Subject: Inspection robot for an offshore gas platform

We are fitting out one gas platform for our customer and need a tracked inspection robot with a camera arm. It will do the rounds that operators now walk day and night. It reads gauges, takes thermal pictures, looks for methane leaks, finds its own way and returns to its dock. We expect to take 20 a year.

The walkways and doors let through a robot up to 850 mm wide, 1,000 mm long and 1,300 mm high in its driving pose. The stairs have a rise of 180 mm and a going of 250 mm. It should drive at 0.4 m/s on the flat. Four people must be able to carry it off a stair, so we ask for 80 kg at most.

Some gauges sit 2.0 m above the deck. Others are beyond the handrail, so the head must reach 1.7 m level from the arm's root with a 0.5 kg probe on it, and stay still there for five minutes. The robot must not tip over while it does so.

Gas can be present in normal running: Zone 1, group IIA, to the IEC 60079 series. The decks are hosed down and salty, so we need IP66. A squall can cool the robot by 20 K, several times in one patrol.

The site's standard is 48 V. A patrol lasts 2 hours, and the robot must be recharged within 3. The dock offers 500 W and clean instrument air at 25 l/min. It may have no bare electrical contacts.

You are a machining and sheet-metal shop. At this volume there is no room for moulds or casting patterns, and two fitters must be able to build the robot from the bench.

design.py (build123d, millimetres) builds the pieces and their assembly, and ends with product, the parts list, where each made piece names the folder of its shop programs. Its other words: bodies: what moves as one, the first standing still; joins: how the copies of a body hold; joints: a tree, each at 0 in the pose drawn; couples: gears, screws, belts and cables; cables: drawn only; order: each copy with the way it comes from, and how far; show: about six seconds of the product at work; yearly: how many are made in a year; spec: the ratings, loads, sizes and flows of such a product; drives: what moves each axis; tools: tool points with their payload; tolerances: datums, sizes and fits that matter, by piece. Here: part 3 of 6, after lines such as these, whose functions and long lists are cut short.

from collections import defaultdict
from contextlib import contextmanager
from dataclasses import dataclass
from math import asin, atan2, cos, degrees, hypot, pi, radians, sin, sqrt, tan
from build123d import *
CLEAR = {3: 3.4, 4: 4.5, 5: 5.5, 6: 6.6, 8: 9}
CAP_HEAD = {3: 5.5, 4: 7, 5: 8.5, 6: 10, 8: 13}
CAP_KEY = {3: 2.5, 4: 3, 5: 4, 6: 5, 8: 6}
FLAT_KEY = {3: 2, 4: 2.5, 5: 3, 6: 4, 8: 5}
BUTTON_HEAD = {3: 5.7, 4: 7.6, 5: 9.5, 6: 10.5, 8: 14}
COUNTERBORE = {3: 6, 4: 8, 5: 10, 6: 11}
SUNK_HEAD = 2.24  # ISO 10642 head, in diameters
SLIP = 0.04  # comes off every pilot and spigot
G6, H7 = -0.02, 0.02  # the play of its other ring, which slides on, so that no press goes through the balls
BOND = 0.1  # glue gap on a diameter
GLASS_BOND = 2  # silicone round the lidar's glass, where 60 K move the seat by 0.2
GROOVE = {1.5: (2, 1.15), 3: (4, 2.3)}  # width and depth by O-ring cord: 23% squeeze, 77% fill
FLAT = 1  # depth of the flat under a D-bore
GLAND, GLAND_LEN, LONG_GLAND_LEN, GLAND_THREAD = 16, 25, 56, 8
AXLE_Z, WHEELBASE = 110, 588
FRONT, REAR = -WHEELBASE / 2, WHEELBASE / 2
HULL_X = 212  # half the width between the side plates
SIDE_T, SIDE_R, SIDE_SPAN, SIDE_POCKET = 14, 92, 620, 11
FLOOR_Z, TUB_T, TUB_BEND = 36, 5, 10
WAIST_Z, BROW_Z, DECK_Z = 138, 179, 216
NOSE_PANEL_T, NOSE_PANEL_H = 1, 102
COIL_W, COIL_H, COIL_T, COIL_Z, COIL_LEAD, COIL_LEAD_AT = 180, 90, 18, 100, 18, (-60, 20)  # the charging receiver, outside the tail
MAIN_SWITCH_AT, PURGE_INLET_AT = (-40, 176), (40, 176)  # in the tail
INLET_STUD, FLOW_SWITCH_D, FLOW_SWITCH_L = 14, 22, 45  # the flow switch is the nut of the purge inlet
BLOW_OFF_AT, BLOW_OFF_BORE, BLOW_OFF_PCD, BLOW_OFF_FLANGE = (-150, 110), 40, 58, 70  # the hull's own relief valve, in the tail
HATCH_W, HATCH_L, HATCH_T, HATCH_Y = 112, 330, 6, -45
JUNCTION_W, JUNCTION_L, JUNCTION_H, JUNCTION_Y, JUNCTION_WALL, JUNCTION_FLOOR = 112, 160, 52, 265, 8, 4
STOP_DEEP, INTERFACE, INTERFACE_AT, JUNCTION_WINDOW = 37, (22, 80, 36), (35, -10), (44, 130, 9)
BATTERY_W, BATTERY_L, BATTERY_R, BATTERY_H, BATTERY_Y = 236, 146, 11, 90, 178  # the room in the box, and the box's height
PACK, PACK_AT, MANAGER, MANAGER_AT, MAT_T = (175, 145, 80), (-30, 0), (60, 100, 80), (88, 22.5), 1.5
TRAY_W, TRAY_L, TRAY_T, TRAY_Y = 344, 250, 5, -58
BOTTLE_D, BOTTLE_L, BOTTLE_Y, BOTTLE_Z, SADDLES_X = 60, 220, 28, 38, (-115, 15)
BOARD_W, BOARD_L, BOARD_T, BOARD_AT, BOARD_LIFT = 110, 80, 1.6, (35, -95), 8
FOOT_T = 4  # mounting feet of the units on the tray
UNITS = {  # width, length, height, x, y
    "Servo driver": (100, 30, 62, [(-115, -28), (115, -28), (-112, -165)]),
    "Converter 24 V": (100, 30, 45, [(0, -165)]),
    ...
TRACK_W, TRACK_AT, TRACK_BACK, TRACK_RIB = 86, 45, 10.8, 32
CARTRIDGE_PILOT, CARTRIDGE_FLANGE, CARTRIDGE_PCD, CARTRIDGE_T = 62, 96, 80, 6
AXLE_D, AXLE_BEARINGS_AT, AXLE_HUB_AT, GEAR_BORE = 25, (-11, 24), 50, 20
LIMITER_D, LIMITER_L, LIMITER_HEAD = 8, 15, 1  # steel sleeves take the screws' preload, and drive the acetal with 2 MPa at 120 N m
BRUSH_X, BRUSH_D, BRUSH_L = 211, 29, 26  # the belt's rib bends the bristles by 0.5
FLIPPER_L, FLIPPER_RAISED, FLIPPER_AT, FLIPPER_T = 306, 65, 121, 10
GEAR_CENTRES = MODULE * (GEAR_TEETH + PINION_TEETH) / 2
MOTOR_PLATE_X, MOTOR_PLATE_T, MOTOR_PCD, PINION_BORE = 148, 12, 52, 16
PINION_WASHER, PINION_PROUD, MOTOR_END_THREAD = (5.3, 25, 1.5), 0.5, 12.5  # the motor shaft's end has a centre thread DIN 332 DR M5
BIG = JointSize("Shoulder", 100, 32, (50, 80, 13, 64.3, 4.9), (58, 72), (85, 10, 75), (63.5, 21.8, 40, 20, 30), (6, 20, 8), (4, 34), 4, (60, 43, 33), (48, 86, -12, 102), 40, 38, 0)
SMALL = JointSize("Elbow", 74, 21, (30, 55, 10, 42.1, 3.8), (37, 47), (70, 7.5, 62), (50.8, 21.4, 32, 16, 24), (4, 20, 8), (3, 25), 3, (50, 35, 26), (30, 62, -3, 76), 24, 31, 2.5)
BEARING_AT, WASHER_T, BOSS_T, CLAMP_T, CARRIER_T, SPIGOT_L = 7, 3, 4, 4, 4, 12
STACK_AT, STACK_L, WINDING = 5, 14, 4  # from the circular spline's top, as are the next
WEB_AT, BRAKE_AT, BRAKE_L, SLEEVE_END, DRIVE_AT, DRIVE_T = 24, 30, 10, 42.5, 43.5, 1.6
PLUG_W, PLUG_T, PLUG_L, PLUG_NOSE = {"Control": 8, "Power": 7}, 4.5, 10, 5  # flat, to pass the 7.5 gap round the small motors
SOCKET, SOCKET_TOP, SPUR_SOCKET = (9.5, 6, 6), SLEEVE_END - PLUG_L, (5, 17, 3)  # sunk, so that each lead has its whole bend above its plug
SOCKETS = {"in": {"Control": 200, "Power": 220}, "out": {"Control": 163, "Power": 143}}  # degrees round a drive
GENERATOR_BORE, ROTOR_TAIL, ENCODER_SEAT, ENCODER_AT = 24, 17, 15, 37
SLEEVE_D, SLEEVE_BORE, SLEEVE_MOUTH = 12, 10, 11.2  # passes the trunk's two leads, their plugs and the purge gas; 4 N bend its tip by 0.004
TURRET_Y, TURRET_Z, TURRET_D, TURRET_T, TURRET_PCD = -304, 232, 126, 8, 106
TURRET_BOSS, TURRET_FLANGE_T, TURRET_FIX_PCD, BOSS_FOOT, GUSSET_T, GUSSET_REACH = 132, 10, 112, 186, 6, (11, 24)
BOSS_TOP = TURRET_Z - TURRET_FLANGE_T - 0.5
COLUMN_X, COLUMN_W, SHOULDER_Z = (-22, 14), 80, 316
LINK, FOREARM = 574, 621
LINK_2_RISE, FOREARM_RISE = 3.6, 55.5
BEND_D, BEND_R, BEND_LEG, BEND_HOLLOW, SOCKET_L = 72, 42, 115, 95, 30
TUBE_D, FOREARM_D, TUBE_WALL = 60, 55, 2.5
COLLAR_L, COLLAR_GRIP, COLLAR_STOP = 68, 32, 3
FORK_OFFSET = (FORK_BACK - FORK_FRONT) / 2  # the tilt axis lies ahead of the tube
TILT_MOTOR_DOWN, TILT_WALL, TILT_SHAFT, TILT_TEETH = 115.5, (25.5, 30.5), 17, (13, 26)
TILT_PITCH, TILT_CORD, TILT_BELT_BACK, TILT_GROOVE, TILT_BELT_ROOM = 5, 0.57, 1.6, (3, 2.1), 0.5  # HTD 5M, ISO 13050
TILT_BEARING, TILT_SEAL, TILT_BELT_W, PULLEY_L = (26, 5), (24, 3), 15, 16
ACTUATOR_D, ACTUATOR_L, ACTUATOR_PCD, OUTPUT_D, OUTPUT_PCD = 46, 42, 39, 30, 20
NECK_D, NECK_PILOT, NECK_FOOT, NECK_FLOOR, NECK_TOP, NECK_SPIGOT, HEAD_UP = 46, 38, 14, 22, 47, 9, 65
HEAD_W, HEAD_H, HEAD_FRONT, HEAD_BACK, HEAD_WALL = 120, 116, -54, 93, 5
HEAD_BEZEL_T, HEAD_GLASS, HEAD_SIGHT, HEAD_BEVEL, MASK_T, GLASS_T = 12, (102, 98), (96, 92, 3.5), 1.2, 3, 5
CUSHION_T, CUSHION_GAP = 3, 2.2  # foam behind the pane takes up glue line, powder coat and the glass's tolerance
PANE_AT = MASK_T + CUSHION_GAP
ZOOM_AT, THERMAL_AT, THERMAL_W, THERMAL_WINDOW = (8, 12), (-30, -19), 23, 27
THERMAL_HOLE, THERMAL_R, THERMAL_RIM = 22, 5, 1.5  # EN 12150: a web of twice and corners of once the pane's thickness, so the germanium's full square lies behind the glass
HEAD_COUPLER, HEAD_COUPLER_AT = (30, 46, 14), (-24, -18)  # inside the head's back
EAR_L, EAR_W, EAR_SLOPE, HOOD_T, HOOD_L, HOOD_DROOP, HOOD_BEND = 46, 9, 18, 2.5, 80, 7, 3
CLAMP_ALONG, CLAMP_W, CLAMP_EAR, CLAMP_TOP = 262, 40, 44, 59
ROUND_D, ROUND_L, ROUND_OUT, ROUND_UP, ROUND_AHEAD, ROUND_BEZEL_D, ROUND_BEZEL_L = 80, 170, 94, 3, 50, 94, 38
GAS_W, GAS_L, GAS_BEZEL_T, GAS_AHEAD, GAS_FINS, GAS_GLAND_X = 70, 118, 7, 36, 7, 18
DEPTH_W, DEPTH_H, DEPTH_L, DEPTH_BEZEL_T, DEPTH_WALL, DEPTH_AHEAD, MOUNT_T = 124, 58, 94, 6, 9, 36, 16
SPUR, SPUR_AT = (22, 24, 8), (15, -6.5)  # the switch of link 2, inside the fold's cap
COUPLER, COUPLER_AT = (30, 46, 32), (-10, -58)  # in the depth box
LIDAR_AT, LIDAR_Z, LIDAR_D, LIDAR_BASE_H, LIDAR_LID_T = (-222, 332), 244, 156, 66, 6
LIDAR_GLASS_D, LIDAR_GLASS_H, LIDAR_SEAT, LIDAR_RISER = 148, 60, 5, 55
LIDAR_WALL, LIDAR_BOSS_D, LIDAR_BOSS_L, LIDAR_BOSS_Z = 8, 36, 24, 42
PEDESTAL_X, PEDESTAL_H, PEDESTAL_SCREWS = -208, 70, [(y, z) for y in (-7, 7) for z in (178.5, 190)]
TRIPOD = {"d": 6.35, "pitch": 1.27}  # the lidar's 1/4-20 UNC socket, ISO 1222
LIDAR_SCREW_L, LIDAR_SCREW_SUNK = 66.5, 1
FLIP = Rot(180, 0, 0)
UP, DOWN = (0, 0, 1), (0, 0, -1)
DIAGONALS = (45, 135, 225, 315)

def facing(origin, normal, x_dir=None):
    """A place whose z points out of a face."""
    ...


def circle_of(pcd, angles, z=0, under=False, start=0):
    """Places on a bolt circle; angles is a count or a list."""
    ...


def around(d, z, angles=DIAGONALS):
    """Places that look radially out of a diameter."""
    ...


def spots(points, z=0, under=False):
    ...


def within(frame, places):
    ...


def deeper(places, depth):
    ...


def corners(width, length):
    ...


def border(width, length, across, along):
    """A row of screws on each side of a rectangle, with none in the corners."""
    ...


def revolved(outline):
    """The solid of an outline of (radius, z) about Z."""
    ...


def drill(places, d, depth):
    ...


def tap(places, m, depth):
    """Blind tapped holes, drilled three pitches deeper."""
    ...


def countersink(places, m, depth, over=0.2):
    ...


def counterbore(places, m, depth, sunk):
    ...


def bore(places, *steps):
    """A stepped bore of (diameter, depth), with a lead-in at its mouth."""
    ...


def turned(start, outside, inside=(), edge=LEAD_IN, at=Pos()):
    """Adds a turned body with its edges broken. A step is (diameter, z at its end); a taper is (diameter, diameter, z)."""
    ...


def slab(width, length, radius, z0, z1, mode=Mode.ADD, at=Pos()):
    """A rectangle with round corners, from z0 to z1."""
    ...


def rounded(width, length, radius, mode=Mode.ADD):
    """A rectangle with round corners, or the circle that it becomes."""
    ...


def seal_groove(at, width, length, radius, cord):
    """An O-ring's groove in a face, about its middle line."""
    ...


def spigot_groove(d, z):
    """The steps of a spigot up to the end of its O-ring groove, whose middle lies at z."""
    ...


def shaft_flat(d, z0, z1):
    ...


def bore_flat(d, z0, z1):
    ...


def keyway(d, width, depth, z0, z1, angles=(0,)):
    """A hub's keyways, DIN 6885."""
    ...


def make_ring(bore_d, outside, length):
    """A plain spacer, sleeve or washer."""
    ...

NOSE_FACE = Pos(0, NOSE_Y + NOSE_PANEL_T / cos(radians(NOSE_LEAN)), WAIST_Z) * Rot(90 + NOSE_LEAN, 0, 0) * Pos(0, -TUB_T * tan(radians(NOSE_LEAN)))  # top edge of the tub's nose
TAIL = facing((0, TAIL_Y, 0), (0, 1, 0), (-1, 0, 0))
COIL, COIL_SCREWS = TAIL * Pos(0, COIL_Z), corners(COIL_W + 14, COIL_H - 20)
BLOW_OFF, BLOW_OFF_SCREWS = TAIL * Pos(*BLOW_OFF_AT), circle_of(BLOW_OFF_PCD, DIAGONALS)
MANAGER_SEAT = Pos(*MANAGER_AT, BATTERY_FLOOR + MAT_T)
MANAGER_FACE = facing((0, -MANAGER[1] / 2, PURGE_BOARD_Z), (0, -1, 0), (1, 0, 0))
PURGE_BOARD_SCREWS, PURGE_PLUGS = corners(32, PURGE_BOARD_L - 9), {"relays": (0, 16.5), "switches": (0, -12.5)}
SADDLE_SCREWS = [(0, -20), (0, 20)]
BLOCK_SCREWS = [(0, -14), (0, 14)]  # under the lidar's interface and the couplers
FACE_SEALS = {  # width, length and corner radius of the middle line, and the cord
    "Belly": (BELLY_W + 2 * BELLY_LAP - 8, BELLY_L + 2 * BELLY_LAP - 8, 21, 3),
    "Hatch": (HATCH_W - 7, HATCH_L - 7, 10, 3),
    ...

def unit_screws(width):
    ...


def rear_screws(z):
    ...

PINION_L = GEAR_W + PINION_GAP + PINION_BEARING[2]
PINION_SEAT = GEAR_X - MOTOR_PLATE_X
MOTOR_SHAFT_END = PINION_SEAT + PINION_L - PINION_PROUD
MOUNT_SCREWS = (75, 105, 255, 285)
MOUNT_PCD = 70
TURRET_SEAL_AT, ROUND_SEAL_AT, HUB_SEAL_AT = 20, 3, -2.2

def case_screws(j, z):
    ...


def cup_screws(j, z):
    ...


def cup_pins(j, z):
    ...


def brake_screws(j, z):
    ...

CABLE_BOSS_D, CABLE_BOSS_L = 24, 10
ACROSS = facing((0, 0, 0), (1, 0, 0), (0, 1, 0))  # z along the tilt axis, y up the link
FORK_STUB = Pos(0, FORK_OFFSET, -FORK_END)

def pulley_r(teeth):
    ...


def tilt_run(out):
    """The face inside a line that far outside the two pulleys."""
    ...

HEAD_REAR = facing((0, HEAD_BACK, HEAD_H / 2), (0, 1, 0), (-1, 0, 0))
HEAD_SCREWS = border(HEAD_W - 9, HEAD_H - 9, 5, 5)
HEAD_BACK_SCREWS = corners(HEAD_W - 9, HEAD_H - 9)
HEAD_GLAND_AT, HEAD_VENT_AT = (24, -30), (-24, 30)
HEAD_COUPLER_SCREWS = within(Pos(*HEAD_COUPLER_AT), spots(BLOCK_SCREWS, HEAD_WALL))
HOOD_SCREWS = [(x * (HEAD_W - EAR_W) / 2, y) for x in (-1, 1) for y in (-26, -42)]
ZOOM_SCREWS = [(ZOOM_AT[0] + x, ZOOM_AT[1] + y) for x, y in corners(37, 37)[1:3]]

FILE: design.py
def make_head_bezel():
    with BuildPart() as bezel:
        slab(HEAD_W, HEAD_H, 1, 0, HEAD_BEZEL_T)
        slab(HEAD_GLASS[0] + 0.6, HEAD_GLASS[1] + 0.6, 3.5, 0, PANE_AT + GLASS_T, Mode.SUBTRACT)
        slab(*HEAD_SIGHT, 0, HEAD_BEZEL_T, Mode.SUBTRACT)
        chamfer(bezel.faces().sort_by(Axis.Z)[-1].inner_wires()[0].edges(), HEAD_BEVEL)
        counterbore(spots(HEAD_SCREWS, HEAD_BEZEL_T), 3, HEAD_BEZEL_T, HEAD_BEZEL_T / 2)
    return bezel.part


def make_window_cushion():
    """At its free thickness."""
    with BuildPart() as cushion:
        slab(*HEAD_GLASS, 4, 0, CUSHION_T)
        slab(*HEAD_SIGHT, 0, CUSHION_T, Mode.SUBTRACT)
    return cushion.part


def make_head_mask():
    """The dark plate behind the glass, which carries both cameras."""
    with BuildPart() as mask:
        slab(*HEAD_GLASS, 4, 0, MASK_T)
        drill(spots([ZOOM_AT], MASK_T), 41, MASK_T)
        slab(THERMAL_W + 0.4, THERMAL_W + 0.4, 0, 0, MASK_T, Mode.SUBTRACT, Pos(*THERMAL_AT))
        countersink(spots(ZOOM_SCREWS, MASK_T), 3, MASK_T)
    return mask.part


def make_head_back():
    with BuildPart() as back:
        slab(HEAD_W, HEAD_H, 1, 0, HEAD_WALL)
        countersink(spots(HEAD_BACK_SCREWS, HEAD_WALL), 3, HEAD_WALL)
        countersink(HEAD_COUPLER_SCREWS, 3, HEAD_WALL)
        drill(spots([HEAD_GLAND_AT, HEAD_VENT_AT], HEAD_WALL), GLAND, HEAD_WALL)
    return back.part


HOOD_FROM, HOOD_KNEE = 18, 62  # along the ears' slope


def make_hood():
    knee = Pos(0, -HOOD_KNEE, -HOOD_BEND)
    with BuildPart() as hood:
        slab(HEAD_W, HOOD_KNEE - HOOD_FROM, 0, 0, HOOD_T, at=Pos(0, -(HOOD_KNEE + HOOD_FROM) / 2))
        revolve(hood.faces().sort_by(Axis.Y)[0], Axis(knee.position, (1, 0, 0)), HOOD_DROOP)
        slab(HEAD_W, HOOD_L, 0, 0, HOOD_T, at=knee * Rot(HOOD_DROOP, 0, 0) * Pos(0, -HOOD_L / 2, HOOD_BEND))
        fillet(hood.faces().sort_by(Axis.Y)[0].edges().group_by(SortBy.LENGTH)[0], 3)
        drill(spots(HOOD_SCREWS, HOOD_T), CLEAR[3], HOOD_T)
    return hood.part


# ================================================================ sensor housings; z = 0 is a body's front face, +z the way it looks
CLAMP_SCREWS = [facing((-9, y, z), (-1, 0, 0)) for y, z in corners(2 * CLAMP_EAR - 11, 22)]
ROUND_AT = (ROUND_OUT, -ROUND_UP)  # in the clamp, whose y points down
ROUND_SCREWS = [facing((ROUND_OUT - ROUND_D / 2, -ROUND_UP, z), (-1, 0, 0)) for z in (-10, 10)]
GAS_SCREWS = [facing((-16, -CLAMP_TOP, z), (0, 1, 0)) for z in (-11, 11)]
GAS_BEZEL_SCREWS = corners(GAS_W - 9.5, GAS_W - 9.5)
DEPTH_SCREWS = border(DEPTH_W - 8, DEPTH_H - 8, 5, 2)
DEPTH_SIDE = facing((DEPTH_W / 2, 0, -DEPTH_AHEAD), (1, 0, 0), (0, 0, 1))
DEPTH_MOUNT_SCREWS = [(-20, 0), (20, 0)]
DEPTH_MODULE_SCREWS = [facing((x, -DEPTH_H / 2, -16), (0, -1, 0)) for x in (-22.5, 22.5)]
ROUND_BEZEL_SCREWS = (30, 150, 270)
BONDING_SCREWS = spots([(7, 8 - CLAMP_TOP), (25, 8 - CLAMP_TOP)], CLAMP_W / 2)  # bare earth points in the coated clamp
ROUND_VENT, GAS_VENT, DEPTH_VENT = Pos(0, 23, -ROUND_L) * FLIP, Pos(-14, 0, -GAS_L) * FLIP, Pos(-38, 0, -DEPTH_L) * FLIP
ROUND_MODULE_SCREWS = around(ROUND_D, -5, (150, 210))
GAS_MODULE_SCREWS = [facing((x, GAS_W / 2, -70), (0, 1, 0)) for x in (-10, 10)]
TEE_SEAT = Pos(COUPLER_AT[0], DEPTH_WALL - DEPTH_H / 2, COUPLER_AT[1]) * Rot(-90, 0, 0)
TEE_SCREWS = within(TEE_SEAT, spots(BLOCK_SCREWS, -DEPTH_WALL, under=True))


def make_sensor_clamp():
    """Half a clamp on link 2, with a saddle for the round camera and a shelf for the gas detector."""
    with BuildPart() as clamp:
        with BuildSketch() as outline:
            Polygon((-30, -CLAMP_TOP), (30, -CLAMP_TOP), (36, -34), (66, -30), (66, 24), (36, 26), (14, CLAMP_EAR), (0.5, CLAMP_EAR), (0.5, 8 - CLAMP_TOP), (-30, 8 - CLAMP_TOP), align=None)
            fillet([v for v in outline.vertices() if v.X == 36 or (v.X, v.Y) == (0.5, 8 - CLAMP_TOP)], 6.5)
            Circle(TUBE_D / 2, mode=Mode.SUBTRACT)
            with Locations(ROUND_AT):
                Circle(ROUND_D / 2, mode=Mode.SUBTRACT)
        extrude(amount=CLAMP_W / 2, both=True)
        tap(deeper(CLAMP_SCREWS, 9.5), 4, 9)
        tap(BONDING_SCREWS, 4, 10)
        counterbore(deeper(ROUND_SCREWS, -26), 5, 27, 11)
        drill(deeper(GAS_SCREWS, -8), CLEAR[4], 8)
    return clamp.part


def make_clamp_strap():
    with BuildPart() as strap:
        with BuildSketch() as outline:
            Circle(TUBE_D / 2 + 4)
            Rectangle(18, 2 * CLAMP_EAR)
            fillet([v for v in outline.vertices() if abs(v.X + 9) < 0.1 and abs(v.Y) < CLAMP_EAR - 1], 6.5)
            Circle(TUBE_D / 2, mode=Mode.SUBTRACT)
            split(bisect_by=Plane.YZ.offset(-0.5), keep=Keep.BOTTOM)
        extrude(amount=CLAMP_W / 2, both=True)
        counterbore(deeper(CLAMP_SCREWS, -3), 4, 12, 3.5)
    return strap.part


def make_round_barrel():
    with BuildPart() as barrel:
        turned(-ROUND_L, [(ROUND_D, -100), (ROUND_D + 5, -92), (ROUND_D + 1, -89), (ROUND_D + 5, -81), (ROUND_D, 0), *spigot_groove(ROUND_D - 2, ROUND_SEAL_AT), (ROUND_D - 2 - SLIP, 14)],
               [(0, 6 - ROUND_L), (ROUND_D - 10, 14)])
        drill([Pos(0, 0, -ROUND_L) * FLIP, ROUND_VENT], GLAND, 6)
        drill(around(ROUND_D, 10 - ROUND_AHEAD, [180]) + around(ROUND_D, -10 - ROUND_AHEAD, [180]), 5, 6)
        drill(around(ROUND_D - 2, 7, ROUND_BEZEL_SCREWS), 3, 5)
        countersink(ROUND_MODULE_SCREWS, 3, 6)
    return barrel.part


def make_round_bezel():
    with BuildPart() as bezel:
        turned(0, [(ROUND_BEZEL_D, ROUND_BEZEL_L - 2), (ROUND_BEZEL_D, ROUND_BEZEL_D - 4, ROUND_BEZEL_L)],
               [(ROUND_D - 2, 14), (60 + BOND, 26), (46, 29), (62, 32), (72, 76, ROUND_BEZEL_L)])
        countersink(around(ROUND_BEZEL_D, 7, ROUND_BEZEL_SCREWS), 3, 9)
    return bezel.part


def make_gas_box():
    with BuildPart() as box:
        slab(GAS_W, GAS_W, 3, -GAS_L, 0)
        slab(GAS_W - 10, GAS_W - 10, 13, 5 - GAS_L, 0, Mode.SUBTRACT)
        with Locations(*[(x * GAS_W / 2, 0, -6 - 9 * k) for x in (-1, 1) for k in range(GAS_FINS)]):
            Box(4, GAS_W, 5, mode=Mode.SUBTRACT)
        tap(spots(GAS_BEZEL_SCREWS), 3, 7)
        seal_groove(Pos(), *FACE_SEALS["Gas box"])
        countersink(GAS_MODULE_SCREWS, 3, 5)
        drill([Pos(GAS_GLAND_X, 0, -GAS_L) * FLIP, GAS_VENT], GLAND, 5)
        drill(within(Pos(0, CLAMP_TOP + GAS_W / 2, -GAS_AHEAD), GAS_SCREWS), 4, 6)
    return box.part


def make_gas_bezel():
    with BuildPart() as bezel:
        slab(GAS_W, GAS_W, 3, 0, GAS_BEZEL_T)
        bore([FLIP], (56 + BOND, GLASS_T), (50, GAS_BEZEL_T))
        countersink(spots(GAS_BEZEL_SCREWS, GAS_BEZEL_T), 3, GAS_BEZEL_T)
    return bezel.part


def make_depth_box():
    with BuildPart() as box:
        slab(DEPTH_W, DEPTH_H, 1, -DEPTH_L, 0)
        slab(DEPTH_W - 2 * DEPTH_WALL, DEPTH_H - 2 * DEPTH_WALL, 9, 5 - DEPTH_L, 0, Mode.SUBTRACT)
        tap(spots(DEPTH_SCREWS), 3, 7)
        seal_groove(Pos(), *FACE_SEALS["Depth box"])
        drill(within(DEPTH_SIDE, spots(DEPTH_MOUNT_SCREWS)), 5, DEPTH_WALL)
        countersink(DEPTH_MODULE_SCREWS + TEE_SCREWS, 3, DEPTH_WALL)
        drill([DEPTH_SIDE], 22, DEPTH_WALL)  # cable way into the column
        drill([DEPTH_VENT], GLAND, 5)
    return box.part


def make_depth_bezel():
    with BuildPart() as bezel:
        slab(DEPTH_W, DEPTH_H, 1, 0, DEPTH_BEZEL_T)
        slab(104.2, 40.2, 4, 0, 4, Mode.SUBTRACT)
        slab(96, 32, 4, 0, DEPTH_BEZEL_T, Mode.SUBTRACT)
        countersink(spots(DEPTH_SCREWS, DEPTH_BEZEL_T), 3, DEPTH_BEZEL_T)
    return bezel.part


def make_camera_mount():
    """Closes the column and carries the depth camera."""
    with BuildPart() as mount:
        turned(0, [(COLUMN_W, MOUNT_T)], [(22, MOUNT_T)])
        counterbore(circle_of(MOUNT_PCD, MOUNT_SCREWS, MOUNT_T), 4, MOUNT_T, 4)
        countersink(spots(DEPTH_MOUNT_SCREWS, under=True), 5, MOUNT_T)
    return mount.part


LIDAR_PORT = around(LIDAR_D, LIDAR_BOSS_Z, [-40])[0]
LIDAR_PCD, PEDESTAL_PCD = LIDAR_D - 8, 76
LIDAR_VENT = Pos(-35, 43) * FLIP  # under the lid, across from the conduit

def make_lidar_pedestal():
    """z = 0 is its top; the flat of its stem lies on the side plate."""
    flat = -HULL_X - PEDESTAL_X
    with BuildPart() as pedestal:
        turned(-PEDESTAL_H, [(30, -38), (30, 42, -16), (42, 98, -4), (98, 0)], [(0, -9), (60, 0)])
        slab(20, 40, 0, -PEDESTAL_H, -40, Mode.SUBTRACT, Pos(flat - 10, 0))
        tap([facing((flat, y, z - LIDAR_Z), (-1, 0, 0)) for y, z in PEDESTAL_SCREWS], 5, 8)
        counterbore(circle_of(PEDESTAL_PCD, 3, -11, under=True), 4, 11, 7)
    return pedestal.part


def make_lidar_lid():
    with BuildPart() as lid:
        turned(0, [(LIDAR_D, LIDAR_LID_T)], edge=0)
        countersink(circle_of(LIDAR_PCD, 6, under=True, start=30), 3, LIDAR_LID_T)
        drill(within(Pos(PEDESTAL_X - LIDAR_AT[0], 0), circle_of(PEDESTAL_PCD, 3, LIDAR_LID_T)), 4, LIDAR_LID_T)
        countersink(deeper([FLIP], LIDAR_SCREW_SUNK), 6, LIDAR_LID_T, over=LIDAR_SCREW_SUNK + 0.2)
        drill([LIDAR_VENT], GLAND, LIDAR_LID_T)
        seal_groove(Pos(0, 0, LIDAR_LID_T), *FACE_SEALS["Lidar"])
    return lid.part


def make_lidar_riser():
    return make_ring(CLEAR[6], 28, LIDAR_RISER)


def make_lidar_base():
    with BuildPart() as base:
        turned(0, [(LIDAR_D, LIDAR_BASE_H)], [(LIDAR_D - 2 * LIDAR_WALL, 14), (LIDAR_GLASS_D - 4, LIDAR_BASE_H - LIDAR_SEAT), (LIDAR_GLASS_D + GLASS_BOND, LIDAR_BASE_H)], 0.8)
        tap(circle_of(LIDAR_PCD, 6, under=True, start=30), 3, 7)
        drill([LIDAR_PORT], CABLE_BOSS_D, LIDAR_WALL + 2)
    return base.part


def make_lidar_boss():
    with BuildPart() as boss:
        turned(-LIDAR_WALL / 2, [(CABLE_BOSS_D - BOND, 0), (LIDAR_BOSS_D, LIDAR_BOSS_L)])
        drill([Pos(0, 0, LIDAR_BOSS_L)], GLAND, LIDAR_BOSS_L + LIDAR_WALL)
    return boss.part


def make_lidar_cap():
    with BuildPart() as cap:
        turned(0, [(LIDAR_D - 2, LIDAR_D + 3, 24), (LIDAR_D + 3, 30)], [(LIDAR_GLASS_D + GLASS_BOND, LIDAR_SEAT), (LIDAR_D - 12, 27), (0, 30)], 0.8)
    return cap.part


# ================================================================ bought parts
def hexagon(across, z0, z1, mode=Mode.ADD):
    with BuildSketch(Plane.XY.offset(z0), mode=Mode.PRIVATE) as outline:
        RegularPolygon(across / 2, 6, major_radius=False)
    extrude(outline.sketch, z1 - z0, mode=mode)


def make_cap_screw(m, length):
    with BuildPart() as screw:
        turned(-length, [(m, 0), (CAP_HEAD[m], m)], edge=m / 10)
        hexagon(CAP_KEY[m], 0.45 * m, m, Mode.SUBTRACT)
    return screw.part


def make_sunk_screw(m, length):
    with BuildPart() as screw:
        turned(-length, [(m, -0.62 * m), (m, SUNK_HEAD * m, 0)], edge=m / 10)
        hexagon(FLAT_KEY[m], -0.44 * m, 0, Mode.SUBTRACT)
    return screw.part


def make_button_screw(m, length):
    head = BUTTON_HEAD[m]
    with BuildPart() as screw:
        turned(-length, [(m, 0), (head, 0.08 * m), (head, 0.91 * head, 0.22 * m), (0.91 * head, 0.45 * head, 0.55 * m)], edge=0)
        hexagon(FLAT_KEY[m], 0.22 * m, 0.55 * m, Mode.SUBTRACT)
    return screw.part


def sealing(make, m, length):
    """That screw with an O-ring in a groove under its head, squeezed flush."""
    seat = Pos(0.75 * m, -0.37 * m) * Rot(0, 0, 45) if make is make_sunk_screw else Pos(0.64 * m, 0)
    plain = make(m, length)
    with BuildPart() as screw:
        add(plain)
        for side in (-m, m):
            gap = [(seat * Pos(side * x, m * y)).position for x, y in ((0.03, -0.01), (0.1, -0.01), (0.1, 0.1))]
            add(revolved([(p.X, p.Y) for p in gap]), mode=Mode.SUBTRACT)
    return screw.part


def make_limiter():
    """z = 0 is the face under the screw's head."""
    with BuildPart() as sleeve:
        turned(-LIMITER_L, [(LIMITER_D + 0.04, -LIMITER_HEAD), (COUNTERBORE[5] - 0.2, 0)], [(CLEAR[5], 0)], 0)
    return sleeve.part


def make_set_screw(m, length):
    with BuildPart() as screw:
        turned(-length, [(m, 0)], edge=m / 10)
        hexagon(m / 2, -m / 2, 0, Mode.SUBTRACT)
    return screw.part


def make_jack_screw(m, length):
    with BuildPart() as screw:
        turned(-length, [(m, 1)], edge=m / 15)
        hexagon(10, 0, 4)
    return screw.part


def make_jam_nut():
    with BuildPart() as nut:
        hexagon(10, 0, 3)
        Hole(3)
    return nut.part


def make_lock_nut():
    with BuildPart() as nut:
        hexagon(13, 0, 6.8)
        turned(6.8, [(12.2, 10.4, 9.2)], edge=0)
        Hole(4)
    return nut.part


def standoff(m, across, length, stud):
    with BuildPart() as pillar:
        hexagon(across, 0, length)
        turned(-stud, [(m, 1)], edge=0.3)
        drill([Pos(0, 0, length)], m, 2 * m + 0.5)
    return pillar.part


def pillar_length(j):
    return round(j.end - j.top - DRIVE_AT - DRIVE_T, 1)


def make_key(width, height, length):
    """z = 0 is the face on the floor of the key seat."""
    with BuildPart() as key:
        with BuildSketch():
            SlotOverall(length, width)
        extrude(amount=height)
        chamfer(key.edges().group_by(Axis.Z)[-1], 0.3)
    return key.part


def make_circlip():
    with BuildPart() as clip:
        turned(0, [(56, 2)], [(47, 2)], 0)
        slab(10, 4, 0, 0, 2, Mode.SUBTRACT, Pos(26, 0))
    return clip.part


def make_inner_ring(d, outside, width):
    land, groove = d + 0.32 * (outside - d), d + 0.18 * (outside - d)
    with BuildPart() as ring:
        turned(0, [(land, 0.25 * width), (land, groove, width / 2), (groove, land, 0.75 * width), (land, width)], [(d, width)], 0.3)
    return ring.part


def make_outer_ring(d, outside, width):
    """With its seals, which stand back from the faces, and its balls as one ridge in the inner ring's groove"""
    race, seals, balls = outside - 0.3 * (outside - d), d + 0.32 * (outside - d) + 0.1, d + 0.18 * (outside - d) + 0.1
    with BuildPart() as ring:
        turned(0, [(outside, width)], [(race, 0.3), (seals, 0.25 * width), (seals, balls, width / 2), (balls, seals, 0.75 * width), (seals, width - 0.3), (race, width)], 0.3)
    return ring.part


def crossed_outer_ring(d, outside, width, circle, roller):
    p, h, c = circle / 2 + 0.25, 0.707 * roller, width / 2
    with BuildPart() as ring:
        add(revolved([(p, 0), (outside / 2, 0), (outside / 2, width), (p, width), (p, c + h), (p + h, c), (p, c - h)]))  # the V is the rollers' track
        chamfer(ring.edges().filter_by(GeomType.CIRCLE).group_by(SortBy.RADIUS)[-1], 0.05 * width)
        with BuildSketch(Plane.XZ):  # the split
            with Locations((outside / 2, c)):
                Rectangle(0.8, 0.04 * width)
        revolve(axis=Axis.Z, mode=Mode.SUBTRACT)
    return ring.part


def crossed_inner_ring(d, outside, width, circle, roller):
    p, h, c = circle / 2, 0.707 * roller, width / 2
    with BuildPart() as ring:
        add(revolved([(d / 2, 0), (p - 0.25, 0), (p - 0.25, c - h), (p, c - h), (p + h, c), (p, c + h), (p - 0.25, c + h), (p - 0.25, width), (d / 2, width)]))  # the ridge is the rollers
        chamfer(ring.edges().filter_by(GeomType.CIRCLE).group_by(SortBy.RADIUS)[0], 0.05 * width)
    return ring.part


def make_lip_seal(d, outside, width):
    with BuildPart() as seal:
        add(revolved([(d / 2 + 0.6, 0), (outside / 2 - 0.3, 0), (outside / 2, 0.3), (outside / 2, width), (outside / 2 - 1.2, width), (outside / 2 - 1.2, 1.2), (d / 2 + 1.8, 1.2),
                      (d / 2 + 1.8, width - 0.5), (d / 2, width - 0.5), (d / 2, width - 1.5)]))
    return seal.part


def make_o_ring(bore_d):
    """On a spigot in a bore of that size."""
    with BuildPart() as ring:
        Torus(bore_d / 2 - 0.6, 0.75)
    return ring.part


def make_face_seal(width, length, radius, cord):
    """At its free size on the floor of its groove; z = 0 is the grooved face."""
    with BuildSketch(Plane.XY.offset(cord / 2 - GROOVE[cord][1]), mode=Mode.PRIVATE) as line:
        rounded(width, length, radius)
    path = line.sketch.face().outer_wire()
    with BuildPart() as ring:
        with BuildSketch(Plane(path @ 0, z_dir=path % 0)):
            Circle(cord / 2)
        revolve(axis=Axis.Z) if width == 2 * radius else sweep(path=path)
    return ring.part


def make_lidar_screw():
    with BuildPart() as screw:
        turned(-LIDAR_SCREW_L, [(TRIPOD["d"], -3.5), (TRIPOD["d"], 13.35, 0)], edge=0.3)
        hexagon(4, -2.6, 0, Mode.SUBTRACT)
    return screw.part


def entry_thread(length=GLAND_THREAD):
    """The M16 x 1.5 stud and hexagon of whatever is screwed into a cable entry."""
    turned(-length, [(GLAND, 1)])
    hexagon(19, 0, 4)


def make_gland(length):
    with BuildPart() as gland:
        entry_thread()
        turned(4, [(15, 7), (18, length - 4), (18, 13, length)], edge=0)
        hexagon(19, length - 18, length - 7)
        Hole(4.75)
    return gland.part


def make_relief_valve():
    with BuildPart() as valve:
        entry_thread()
        turned(4, [(13, 6), (17, 10)])
    return valve.part


def make_hull_relief_valve():
    with BuildPart() as valve:
        turned(-TUB_T, [(BLOW_OFF_BORE - 0.5, 0), (BLOW_OFF_FLANGE, FOOT_T), (44, 16), (48, 22)], [(BLOW_OFF_BORE - 3, FOOT_T), (0, 22)])
        drill(deeper(BLOW_OFF_SCREWS, -FOOT_T), CLEAR[4], FOOT_T)
    return valve.part


def make_purge_inlet():
    with BuildPart() as coupling:
        entry_thread(INLET_STUD)
        turned(4, [(12, 14), (9, 17), (12, 10, 24)])
    return coupling.part


def make_flow_switch():
    with BuildPart() as switch:
        hexagon(FLOW_SWITCH_D + 2, 0, 12)
        turned(11, [(FLOW_SWITCH_D, FLOW_SWITCH_L)])
        bore([FLIP], (GLAND, 12), (10, FLOW_SWITCH_L))
    return switch.part


def make_earthing_brush():  # its bristles are drawn as a drum
    with BuildPart() as brush:
        turned(-6.5, [(6, TRACK_AT - BRUSH_L / 2), (BRUSH_D, TRACK_AT + BRUSH_L / 2)])
        hexagon(10, 0, 20)
    return brush.part


def make_main_switch():
    with BuildPart() as switch:
        entry_thread()
        turned(-26, [(13, 4), (18, 12)])
        slab(1.5, 8, 0, 6, 12, Mode.SUBTRACT)  # key slot
    return switch.part


def make_track_motor():
    """Brushless motor, brake, encoder, planetary stages and bevel head. z = 0 is the flange; the motor lies along -x."""
    with BuildPart() as motor:
        turned(-70, [(72, -12), (CARTRIDGE_FLANGE, 0)], edge=1)
        lying = facing((0, 0, -42), (-1, 0, 0), (0, 1, 0))
        turned(20, [(52, 50), (60, 112)], edge=1, at=lying)
        slab(60, 60, 6, 112, 232, at=lying)
        slab(20, 10, 2, 205, 227, at=lying * Pos(0, 33))  # socket
        drill([Pos()], 36.1, 62)
        drill(rear_screws(0), 5, 11)
    return motor.part


def make_track_motor_output():
    with BuildPart() as output:
        turned(-62, [(36, 0)], [(GEAR_BORE, 0)])
        keyway(GEAR_BORE, 6, 2.8, -62, 0)
    return output.part


def make_flipper_motor():
    with BuildPart() as motor:
        turned(-84, [(60, 0), (38 - SLIP, 3)], [(0, -20), (22.1, 3)])
        slab(57, 57, 8, -196, -84)
        slab(10, 20, 2, -190, -168, at=Pos(31, 0))  # socket
        drill(circle_of(MOTOR_PCD, DIAGONALS), 5, 10)
    return motor.part


def make_flipper_motor_output():
    with BuildPart() as output:
        turned(-20, [(22, PINION_SEAT), (PINION_BORE + G6, MOTOR_SHAFT_END)])
        slab(5, 5, 0.3, PINION_SEAT + 1.5, PINION_SEAT + PINION_L - 1.5, at=Pos(PINION_BORE / 2 - 0.5, 0))  # its key
        tap([Pos(0, 0, MOTOR_SHAFT_END)], 5, MOTOR_END_THREAD)
    return output.part


def circular_spline(j):
    with BuildPart() as ring:
        turned(j.seat, [(j.spline[0] - SLIP, j.top)], [(j.cup[0] + 0.1, j.top)])
        drill(case_screws(j, j.top), j.screw + 0.5, j.spline[1])
    return ring.part


def flexspline(j):
    r, boss = j.cup[0] / 2 - 0.15, j.cup[2] / 2
    with BuildPart() as cup:
        add(revolved([(j.cup[3] / 2, j.boss), (boss, j.boss), (boss, j.boss + 1), (r - 2, j.boss + 1), (r, j.boss + 3), (r, j.top), (r - 0.8, j.top), (r - 0.8, j.boss + 3.3),
                      (r - 2.3, j.boss + 1.8), (boss, j.boss + 1.8), (boss, j.boss + BOSS_T), (j.cup[3] / 2, j.boss + BOSS_T)]))
        drill(cup_screws(j, j.boss + BOSS_T), CLEAR[j.cup_screws[0]], BOSS_T)
        drill(cup_pins(j, j.boss + BOSS_T), j.cup_pins[0] + 0.02, BOSS_T)
    return cup.part


def wave_generator(j):
    with BuildPart() as plug:
        turned(j.seat, [(j.cup[0] - 2, j.top)], [(GENERATOR_BORE, j.top)])
        bore_flat(GENERATOR_BORE, j.seat + 1, j.top - 1)
        balls = 0.41 * j.cup[0]
        add(revolved([(balls - 1.5, j.top), (balls - 1.5, j.top - 2), (balls + 1.5, j.top - 2), (balls + 1.5, j.top)]), mode=Mode.SUBTRACT)
    return plug.part


def stator(j):
    outside, inside, _ = j.motor
    with BuildPart() as stack:
        turned(-WINDING, [(outside - 3.2, 0), (outside, STACK_L), (outside - 3.2, STACK_L + WINDING)], [(inside + 2.6, 0), (inside, STACK_L), (inside + 2.6, STACK_L + WINDING)], 0.3)
        with Locations(*[place for z in (-WINDING, STACK_L + WINDING) for place in circle_of((outside + inside) / 2, 18, z, start=10)]):
            Box(outside - inside, 0.8, 1.5 * WINDING, mode=Mode.SUBTRACT)  # between the coils
    return stack.part


def magnet_rotor(j):
    return make_ring(j.motor[2], j.motor[1] - 1.2, STACK_L + 4)


def brake(j):
    """A steel counter-plate, the disc's chamber, then armature, springs and coil."""
    with BuildPart() as body:
        turned(0, [(j.motor[0], BRAKE_L)], [(23, 1.5), (j.motor[0] - 15, 3.7), (23, BRAKE_L - 1.5), (33, BRAKE_L)], 0.3)
        drill(brake_screws(j, BRAKE_L), CLEAR[3], BRAKE_L)
        drill([Pos(-j.lead, 0, BRAKE_L)], 4.5, BRAKE_L)
    return body.part


def brake_disc(j):
    """Slides on the shaft's flat, so that the armature clamps it against the counter-plate."""
    with BuildPart() as disc:
        turned(1.6, [(j.motor[0] - 16, 3.6), (22, 6.5)], [(ROTOR_TAIL + SLIP, 6.5)], 0.3)
        bore_flat(ROTOR_TAIL, 2, 6)
    return disc.part


def make_motor_encoder_ring():
    """A steel hub, with its magnet track 3 outside the output's ring. z = 0 lies on the shaft's shoulder."""
    top = SLEEVE_END - ENCODER_AT
    with BuildPart() as ring:
        turned(0, [(21, 2), (32, top)], [(ENCODER_SEAT, 3), (26, top)], 0.2)
    return ring.part


def joint_drive(j):
    """A ring-shaped servo drive that reads both magnet rings, with the trunk's four sockets hung from its rim and one for a spur. z = 0 is the brake's top."""
    z = DRIVE_AT - BRAKE_AT - BRAKE_L
    with BuildPart() as drive:
        turned(z, [(j.motor[0] + 4, z + DRIVE_T)], [(SLEEVE_D + 1, z + DRIVE_T)], 0)
        for place in brake_screws(j, 0):
            turned(0, [(6, z)], edge=0, at=place)
        for place in circle_of(j.motor[0] - 16, (0, 180, 225, 315)):
            slab(9, 7, 0, z + DRIVE_T, z + DRIVE_T + 1.2, at=place)  # power stage
        slab(6, 4, 0, z + DRIVE_T, z + DRIVE_T + SPUR_SOCKET[2], at=Pos(*SPUR_SOCKET[:2]))
        width, thickness, height = SOCKET
        strip = j.loop - j.motor[0] / 2 - thickness / 2 - 0.5
        for place in circle_of(2 * j.loop, [a for pair in SOCKETS.values() for a in pair.values()], SOCKET_TOP - BRAKE_AT - BRAKE_L):
            slab(thickness, width, 0, -height, 0, at=place)
            slab(strip, width - 2, 0, -2, DRIVE_AT + DRIVE_T - SOCKET_TOP, at=place * Pos(0.3 - (thickness + strip) / 2, 0))
            slab(PLUG_T - 1, width - 3.5, 1, -PLUG_NOSE, 0, Mode.SUBTRACT, place)
        drill(brake_screws(j, z + DRIVE_T), CLEAR[3], z + DRIVE_T)
    return drive.part


def make_trunk_plug(lead):
    """z = 0 is the socket's mouth."""
    with BuildPart() as body:
        slab(PLUG_T, PLUG_W[lead], 1, 0, PLUG_L)
        slab(PLUG_T - 1, SOCKET[0] - 3.5, 1, -PLUG_NOSE, 0)
    return body.part


def make_wrist_actuator():
    with BuildPart() as case:
        turned(-ACTUATOR_L, [(ACTUATOR_D, 0)], [(0, -8), (OUTPUT_D + 0.1, 0)])
        drill(circle_of(ACTUATOR_PCD, DIAGONALS), 3, 6)
    return case.part


def make_tilt_output():
    wall = TILT_WALL[1] - TILT_WALL[0]
    with BuildPart() as output:
        turned(-8, [(OUTPUT_D, wall - 1), (14, wall + 0.5), (10, wall + PULLEY_L)], edge=0.3)
        shaft_flat(10, wall + 0.5, wall + PULLEY_L)
    return output.part


def make_pan_output():
    with BuildPart() as output:
        turned(-8, [(OUTPUT_D - SLIP, HEAD_WALL + 2)], edge=0.3)
        drill(circle_of(OUTPUT_PCD, 4, HEAD_WALL + 2), 3, 6)
    return output.part


def pulley(teeth, shaft, start):
    with BuildPart() as wheel:
        turned(start, [(shaft + 2.8, 0.8), (2 * pulley_r(teeth), PULLEY_L)], edge=0)
        with BuildSketch():
            with PolarLocations(pulley_r(teeth), teeth):
                SlotOverall(2 * TILT_GROOVE[1], TILT_GROOVE[0])
        extrude(amount=PULLEY_L, mode=Mode.SUBTRACT)
        with BuildSketch():
            Circle(shaft / 2 + 0.03)
            with Locations((0, shaft / 2)):
                Rectangle(shaft, 2 * FLAT, mode=Mode.SUBTRACT)
        extrude(amount=PULLEY_L, mode=Mode.SUBTRACT)
    return wheel.part


def make_tilt_belt():  # its 66 teeth are left out
    outside, inside = tilt_run(TILT_BELT_BACK), tilt_run(0)
    with BuildPart() as belt:
        extrude(outside, TILT_BELT_W)
        extrude(inside, TILT_BELT_W, mode=Mode.SUBTRACT)
    return belt.part


def make_pane(width, length, thickness, radius=4):
    with BuildPart() as pane:
        slab(width, length, radius, 0, thickness)
    return pane.part


def make_head_window():
    """Glass passes no heat rays, so it is cut out for the germanium window."""
    with BuildPart() as pane:
        add(make_pane(*HEAD_GLASS, GLASS_T))
        slab(THERMAL_HOLE, THERMAL_HOLE, THERMAL_R + 0.2, 0, GLASS_T, Mode.SUBTRACT, Pos(*THERMAL_AT))
    return pane.part


def make_thermal_window():
    """Its rim is bonded behind the glass, where the head's pressure seats it."""
    with BuildPart() as pane:
        slab(THERMAL_HOLE - 0.4, THERMAL_HOLE - 0.4, THERMAL_R, 0, GLASS_T)
        slab(THERMAL_WINDOW, THERMAL_WINDOW, 2, -THERMAL_RIM, 0)
    return pane.part


def make_disc(d, thickness):
    with BuildPart() as disc:
        turned(0, [(d, thickness)], edge=0.3)
    return disc.part


def make_zoom_camera():
    with BuildPart() as camera:
        slab(46, 44, 2, -85, 0, at=Pos(*ZOOM_AT))
        turned(-1, [(40, MASK_T - 0.5)], [(0, 1), (26, 34, MASK_T - 0.5)], 0, Pos(*ZOOM_AT))
        drill(spots(ZOOM_SCREWS), 3, 6)
    return camera.part


def make_thermal_camera():
    with BuildPart() as camera:
        slab(THERMAL_W + 4, THERMAL_W + 4, 1, -28, 0)
        slab(THERMAL_W, THERMAL_W, 0.5, 0, MASK_T - 0.2)
    return camera.part


def make_round_camera():
    with BuildPart() as camera:
        turned(-90, [(56, -10), (ROUND_D - 10 - BOND, 0), (48, 20)], [(0, 17), (30, 42, 20)])
        drill(deeper(ROUND_MODULE_SCREWS, 5), 3, 6)
    return camera.part


def make_gas_detector():
    with BuildPart() as detector:
        slab(GAS_W - 10.2, GAS_W - 10.2, 13, -80, -14)
        turned(-15, [(52, -1)], [(0, -5), (36, 46, -1)])
        drill(deeper(GAS_MODULE_SCREWS, 5), 3, 6)
    return detector.part


def make_depth_camera():
    with BuildPart() as camera:
        slab(90, 34, 1, -28, -3, at=Pos(0, 17 + DEPTH_WALL - DEPTH_H / 2))
        drill(spots([(-32, 0), (-10, 0), (18, 0), (34, 0)], -3), 11, 1.5)
        drill(deeper(DEPTH_MODULE_SCREWS, DEPTH_WALL), 3, 6)
    return camera.part


def make_lidar():
    with BuildPart() as puck:
        turned(0, [(103, 18), (101, 56), (103, 72)], [(TRIPOD["d"], 7.1), (0, 72)])
        slab(28, 14, 2, -50, -34, at=Pos(0, 0, -LIDAR_RISER) * LIDAR_PORT)  # socket
    return puck.part


def make_dome_antenna():
    with BuildPart() as dome:
        turned(-GLAND_THREAD, [(GLAND, 0), (88, 30), (88, 74, 36), (70, 46), (70, 58, 52)])
    return dome.part


def make_whip_antenna():
    with BuildPart() as whip:
        entry_thread()
        turned(4, [(14, 26), (14, 8, 34), (8, 136)])
    return whip.part


def make_pressure_switch():
    """Reads the hull against the air outside."""
    with BuildPart() as switch:
        entry_thread()
        turned(-24, [(13, -GLAND_THREAD + 1)])
    return switch.part


def make_fill_valve():
    with BuildPart() as valve:
        entry_thread()
        turned(-16, [(10, 4), (14, 14)])
    return valve.part


def make_stop_button():
    with BuildPart() as button:
        turned(-STOP_DEEP, [(20, -JUNCTION_WALL - 8), (22, 0), (30, 8), (20, 12), (40, 20), (40, 30, 24)])
    return button.part


def make_stop_nut():
    with BuildPart() as nut:
        hexagon(27, -JUNCTION_WALL - 5, -JUNCTION_WALL)
        Hole(11)
    return nut.part


def make_charging_coil():
    """The winding lies at its face, on a ferrite back that keeps the flux out of the hull."""
    with BuildPart() as coil:
        slab(COIL_W + 28, COIL_H, 8, 0, FOOT_T)
        slab(COIL_W, COIL_H, 8, FOOT_T, COIL_T)
        turned(-TUB_T - 6, [(COIL_LEAD, 1)], at=Pos(*COIL_LEAD_AT))  # the lead is potted in this spigot
        drill(spots(COIL_SCREWS, FOOT_T), CLEAR[5], FOOT_T)
    return coil.part


def make_block(width, length, height, radius=8):
    with BuildPart() as block:
        slab(width, length, radius, 0, height)
    return block.part


def make_tapped_block(width, length, height):
    with BuildPart() as block:
        add(make_block(width, length, height))
        drill(spots(BLOCK_SCREWS, under=True), 3, 6)
    return block.part


def make_protection_unit():
    with BuildPart() as unit:
        add(make_block(*MANAGER, 11))
        drill(within(MANAGER_FACE, spots(PURGE_BOARD_SCREWS)), 3, 6)
    return unit.part


def make_unit(name):
    """A cased unit on two feet, with a strip of keyed sockets on top."""
    width, length, height, _ = UNITS[name]
    with BuildPart() as unit:
        slab(width, length, 2, 0, FOOT_T)
        slab(width - 20, length, 2, FOOT_T, height - 6)
        slab(width - 28, 12, 1, height - 6, height)
        drill(spots(unit_screws(width), FOOT_T), CLEAR[4], FOOT_T)
    return unit.part


def make_gas_bottle():
    with BuildPart() as bottle:
        turned(0, [(BOTTLE_D, BOTTLE_L - 30)], edge=0)
        fillet(bottle.edges().filter_by(GeomType.CIRCLE), 18)
        turned(BOTTLE_L - 31, [(18, BOTTLE_L - 20), (30, BOTTLE_L)])  # regulator
    return bottle.part


def make_bottle_clip():
    with BuildPart() as clip:
        slab(20, BOTTLE_D + 8, 0, 0, BOTTLE_Z + 10)
        drill([facing((10, 0, BOTTLE_Z), (1, 0, 0))], BOTTLE_D, 20)
        counterbore(spots(SADDLE_SCREWS, BOTTLE_Z), 4, BOTTLE_Z, BOTTLE_Z - FOOT_T)
    return clip.part


# ================================================================ where each copy goes, in the order of assembly
places, bodies, joins, benches = defaultdict(list), defaultdict(list), [], [[]]


def xyz(vector):
    return [round(v, 4) + 0.0 for v in vector]


def way(frame, direction=UP):
    """A direction of a frame, in the product's coordinates."""
    return xyz((frame * Pos(*direction)).position - frame.position)


def place(piece, at, body):
    places[piece].append(at)
    bodies[body].append(f"{piece}-{len(places[piece])}")
    return bodies[body][-1]


def step(names, frame, side=UP, travel=150, **how):
    benches[-1].append({"put": list(names), **(how or {"from": way(frame, side), "travel": travel})})


def put(piece, at, body, side=UP, travel=150, join=(), **how):
    """Fits one copy, which comes from that side of its own frame; join is (how, to what ...)."""
    name = place(piece, at, body)
    step([name], at, side, travel, **how)
    joins.extend([name, other, join[0]] for other in join[1:])
    return name


def put_unit(at, side, *parts, **how):
    """Fits the fixed and the moving part of a bought unit together."""
    names = [place(piece, at, body) for piece, body in parts]
    step(names, at, side, **how)
    return names


def put_bearing(size, at, inner_body, outer_body, side=UP):
    return put_unit(at, side, (f"{size} inner ring", inner_body), (f"{size} outer ring", outer_body))


def screws(piece, frame, holes, body, travel=None):
    """Fits a set of screws or fittings, each along its own axis. All go in with thread locker, which also seals through threads."""
    sets = defaultdict(list)
    for at in within(frame, holes):
        sets[tuple(way(at))].append(place(piece, at, body))
    for direction, names in sets.items():
        step(names, Pos(), direction, travel or int(piece.rpartition("x")[2]) + 8)
    return [name for names in sets.values() for name in names]


def put_seal(name, at, body):
    """Lays an O-ring in the groove of a face."""
    put(f"{name} O-ring", at, body, travel=20)


def pressed(*pairs):
    joins.extend([a, b, "press"] for a, b in pairs)


@contextmanager
def bench(name, frame, side=UP, travel=200, **how):
    """What is built aside, and then fitted as one."""
    benches.append([])
    yield
    steps = benches.pop()
    benches[-1].append({"group": name, "steps": steps})
    step([f"@{name}"], frame, side, travel, **how)


SIDES = {"right": facing((HULL_X + SIDE_T, 0, AXLE_Z), (1, 0, 0), (0, 1, 0)), "left": facing((-HULL_X - SIDE_T, 0, AXLE_Z), (-1, 0, 0), (0, -1, 0))}
SIGN = {"right": 1, "left": -1}
SHAFT = facing((0, FRONT, AXLE_Z), (1, 0, 0), (0, 1, 0)) * Rot(0, 0, 180 - FLIPPER_RAISED)  # x along the flippers
MOTOR_PLATE = facing((MOTOR_PLATE_X, FRONT, AXLE_Z), (1, 0, 0), (0, 1, 0))
FLIPPER_MOTOR = MOTOR_PLATE * Pos(GEAR_CENTRES, 0)
TRACK_MOTORS = {side: facing((sign * HULL_X, REAR, AXLE_Z), (sign, 0, 0), (0, 1, 0)) for side, sign in SIGN.items()}
BELLY = Pos(0, 0, FLOOR_Z)
TRAY, BATTERY = BELLY * Pos(0, 0, TRAY_T), BELLY * Pos(0, BATTERY_Y)
BOARD = TRAY * Pos(*BOARD_AT, BOARD_LIFT)
PURGE_BOARD = BATTERY * MANAGER_SEAT * MANAGER_FACE * Pos(0, 0, BOARD_LIFT)
FLOW_SWITCH = TAIL * Pos(*PURGE_INLET_AT, -TUB_T) * FLIP
HATCH, JUNCTION = Pos(0, HATCH_Y, DECK_Z), Pos(0, JUNCTION_Y, DECK_Z)
LIDAR = Pos(*LIDAR_AT, LIDAR_Z)
LIDAR_BASE = LIDAR * Pos(0, 0, LIDAR_LID_T)


def link_axis(joint, j):
    """z along the link that starts at a joint."""
    return joint * facing((0, *j.stub[:2]), (1, 0, 0), (0, 0, 1))


def bend_at(joint, j):
    return joint * Pos(LINK, j.stub[0], j.stub[1] - BEND_R) * FLIP


J1 = Pos(0, TURRET_Y, TURRET_Z) * FLIP
COLUMN = Pos(0, TURRET_Y, TURRET_Z + TURRET_T)
J2 = facing((COLUMN_X[1], TURRET_Y, SHOULDER_Z), (1, 0, 0), (0, 1, 0))
BEND_1 = bend_at(J2, BIG)
J3 = BEND_1 * Rot(0, 0, 180 + LINK_2_RISE)
BEND_2 = bend_at(J3, SMALL)
J4 = BEND_2 * Rot(0, 0, 180 + LINK_2_RISE + FOREARM_RISE)
LINK_1, LINK_2, LINK_3 = link_axis(J2, BIG), link_axis(J3, SMALL), link_axis(J4, SMALL)
FORK = LINK_3 * Pos(0, -FORK_OFFSET, FOREARM)
WRIST_COLLAR = FORK * FORK_STUB * Pos(0, 0, COLLAR_GRIP) * FLIP
TILT_MOTOR = FORK * ACROSS * Pos(FORK_OFFSET, -TILT_MOTOR_DOWN, TILT_WALL[0])
NECK = Pos(FORK.position)
HEAD = NECK * Pos(0, 0, HEAD_UP)
PAN_MOTOR = HEAD * Pos(0, 0, HEAD_WALL) * FLIP
HEAD_GLAND = HEAD * HEAD_REAR * Pos(*HEAD_GLAND_AT, HEAD_WALL)
HEAD_SWITCH = HEAD * HEAD_REAR * Pos(*HEAD_COUPLER_AT) * FLIP
CLAMP = LINK_2 * Pos(0, 0, CLAMP_ALONG)

ROUND, GAS = CLAMP * Pos(*ROUND_AT, ROUND_AHEAD), CLAMP * Pos(0, -CLAMP_TOP - GAS_W / 2, GAS_AHEAD)
DEPTH = facing((COLUMN_X[0] - MOUNT_T - DEPTH_W / 2, TURRET_Y - DEPTH_AHEAD, SHOULDER_Z), (0, -1, 0), (1, 0, 0))
ROUND_GLAND, GAS_GLAND = ROUND * Pos(0, 0, -ROUND_L) * FLIP, GAS * Pos(GAS_GLAND_X, 0, -GAS_L) * FLIP
TEE = DEPTH * TEE_SEAT
LINK_SWITCH = J3 * Pos(*SPUR_AT, SMALL.end - SPUR[2])


def build_hull():
    # TIG welds, leak-tight all round; those under the nose panel are dressed flush. Both sides are then faced and bored in line
    tub = put("Hull tub", Pos(), "hull")
    plates = [put(f"{side.title()} side plate", frame, "hull", join=("weld", tub)) for side, frame in SIDES.items()]
    cap = put("Nose cap", Pos(), "hull", join=("weld", tub, *plates))
    put("Hull roof", Pos(), "hull", join=("weld", tub, cap, *plates))
    boss = put("Turret boss", Pos(0, TURRET_Y), "hull", join=("weld", cap))
    for piece, angle in (("Front gusset", -90), ("Side gusset", 0), ("Side gusset", 180)):
        put(piece, Pos(0, TURRET_Y) * Rot(0, 0, angle) * Pos(TURRET_BOSS / 2, GUSSET_T / 2, BOSS_TOP) * Rot(90, 0, 0), "hull", (0, 1, 0), join=("weld", boss, cap))
    put("Charging coil", COIL, "hull")  # on flange sealant
    screws("Sealing button screw M5x10", COIL, spots(COIL_SCREWS, FOOT_T), "hull")
    put("Main switch", TAIL * Pos(*MAIN_SWITCH_AT), "hull")
    put("Purge inlet", TAIL * Pos(*PURGE_INLET_AT), "hull")
    put("Flow switch", FLOW_SWITCH, "hull", path=[[0, -110, 0], [0, 0, -250]])
    put("Hull relief valve", BLOW_OFF, "hull")  # on flange sealant
    screws("Sealing button screw M4x8", BLOW_OFF, deeper(BLOW_OFF_SCREWS, -FOOT_T), "hull")
    put("Nose panel", NOSE_FACE * Pos(0, -NOSE_PANEL_H / 2), "hull", join=("glue", tub))  # elastic polyurethane
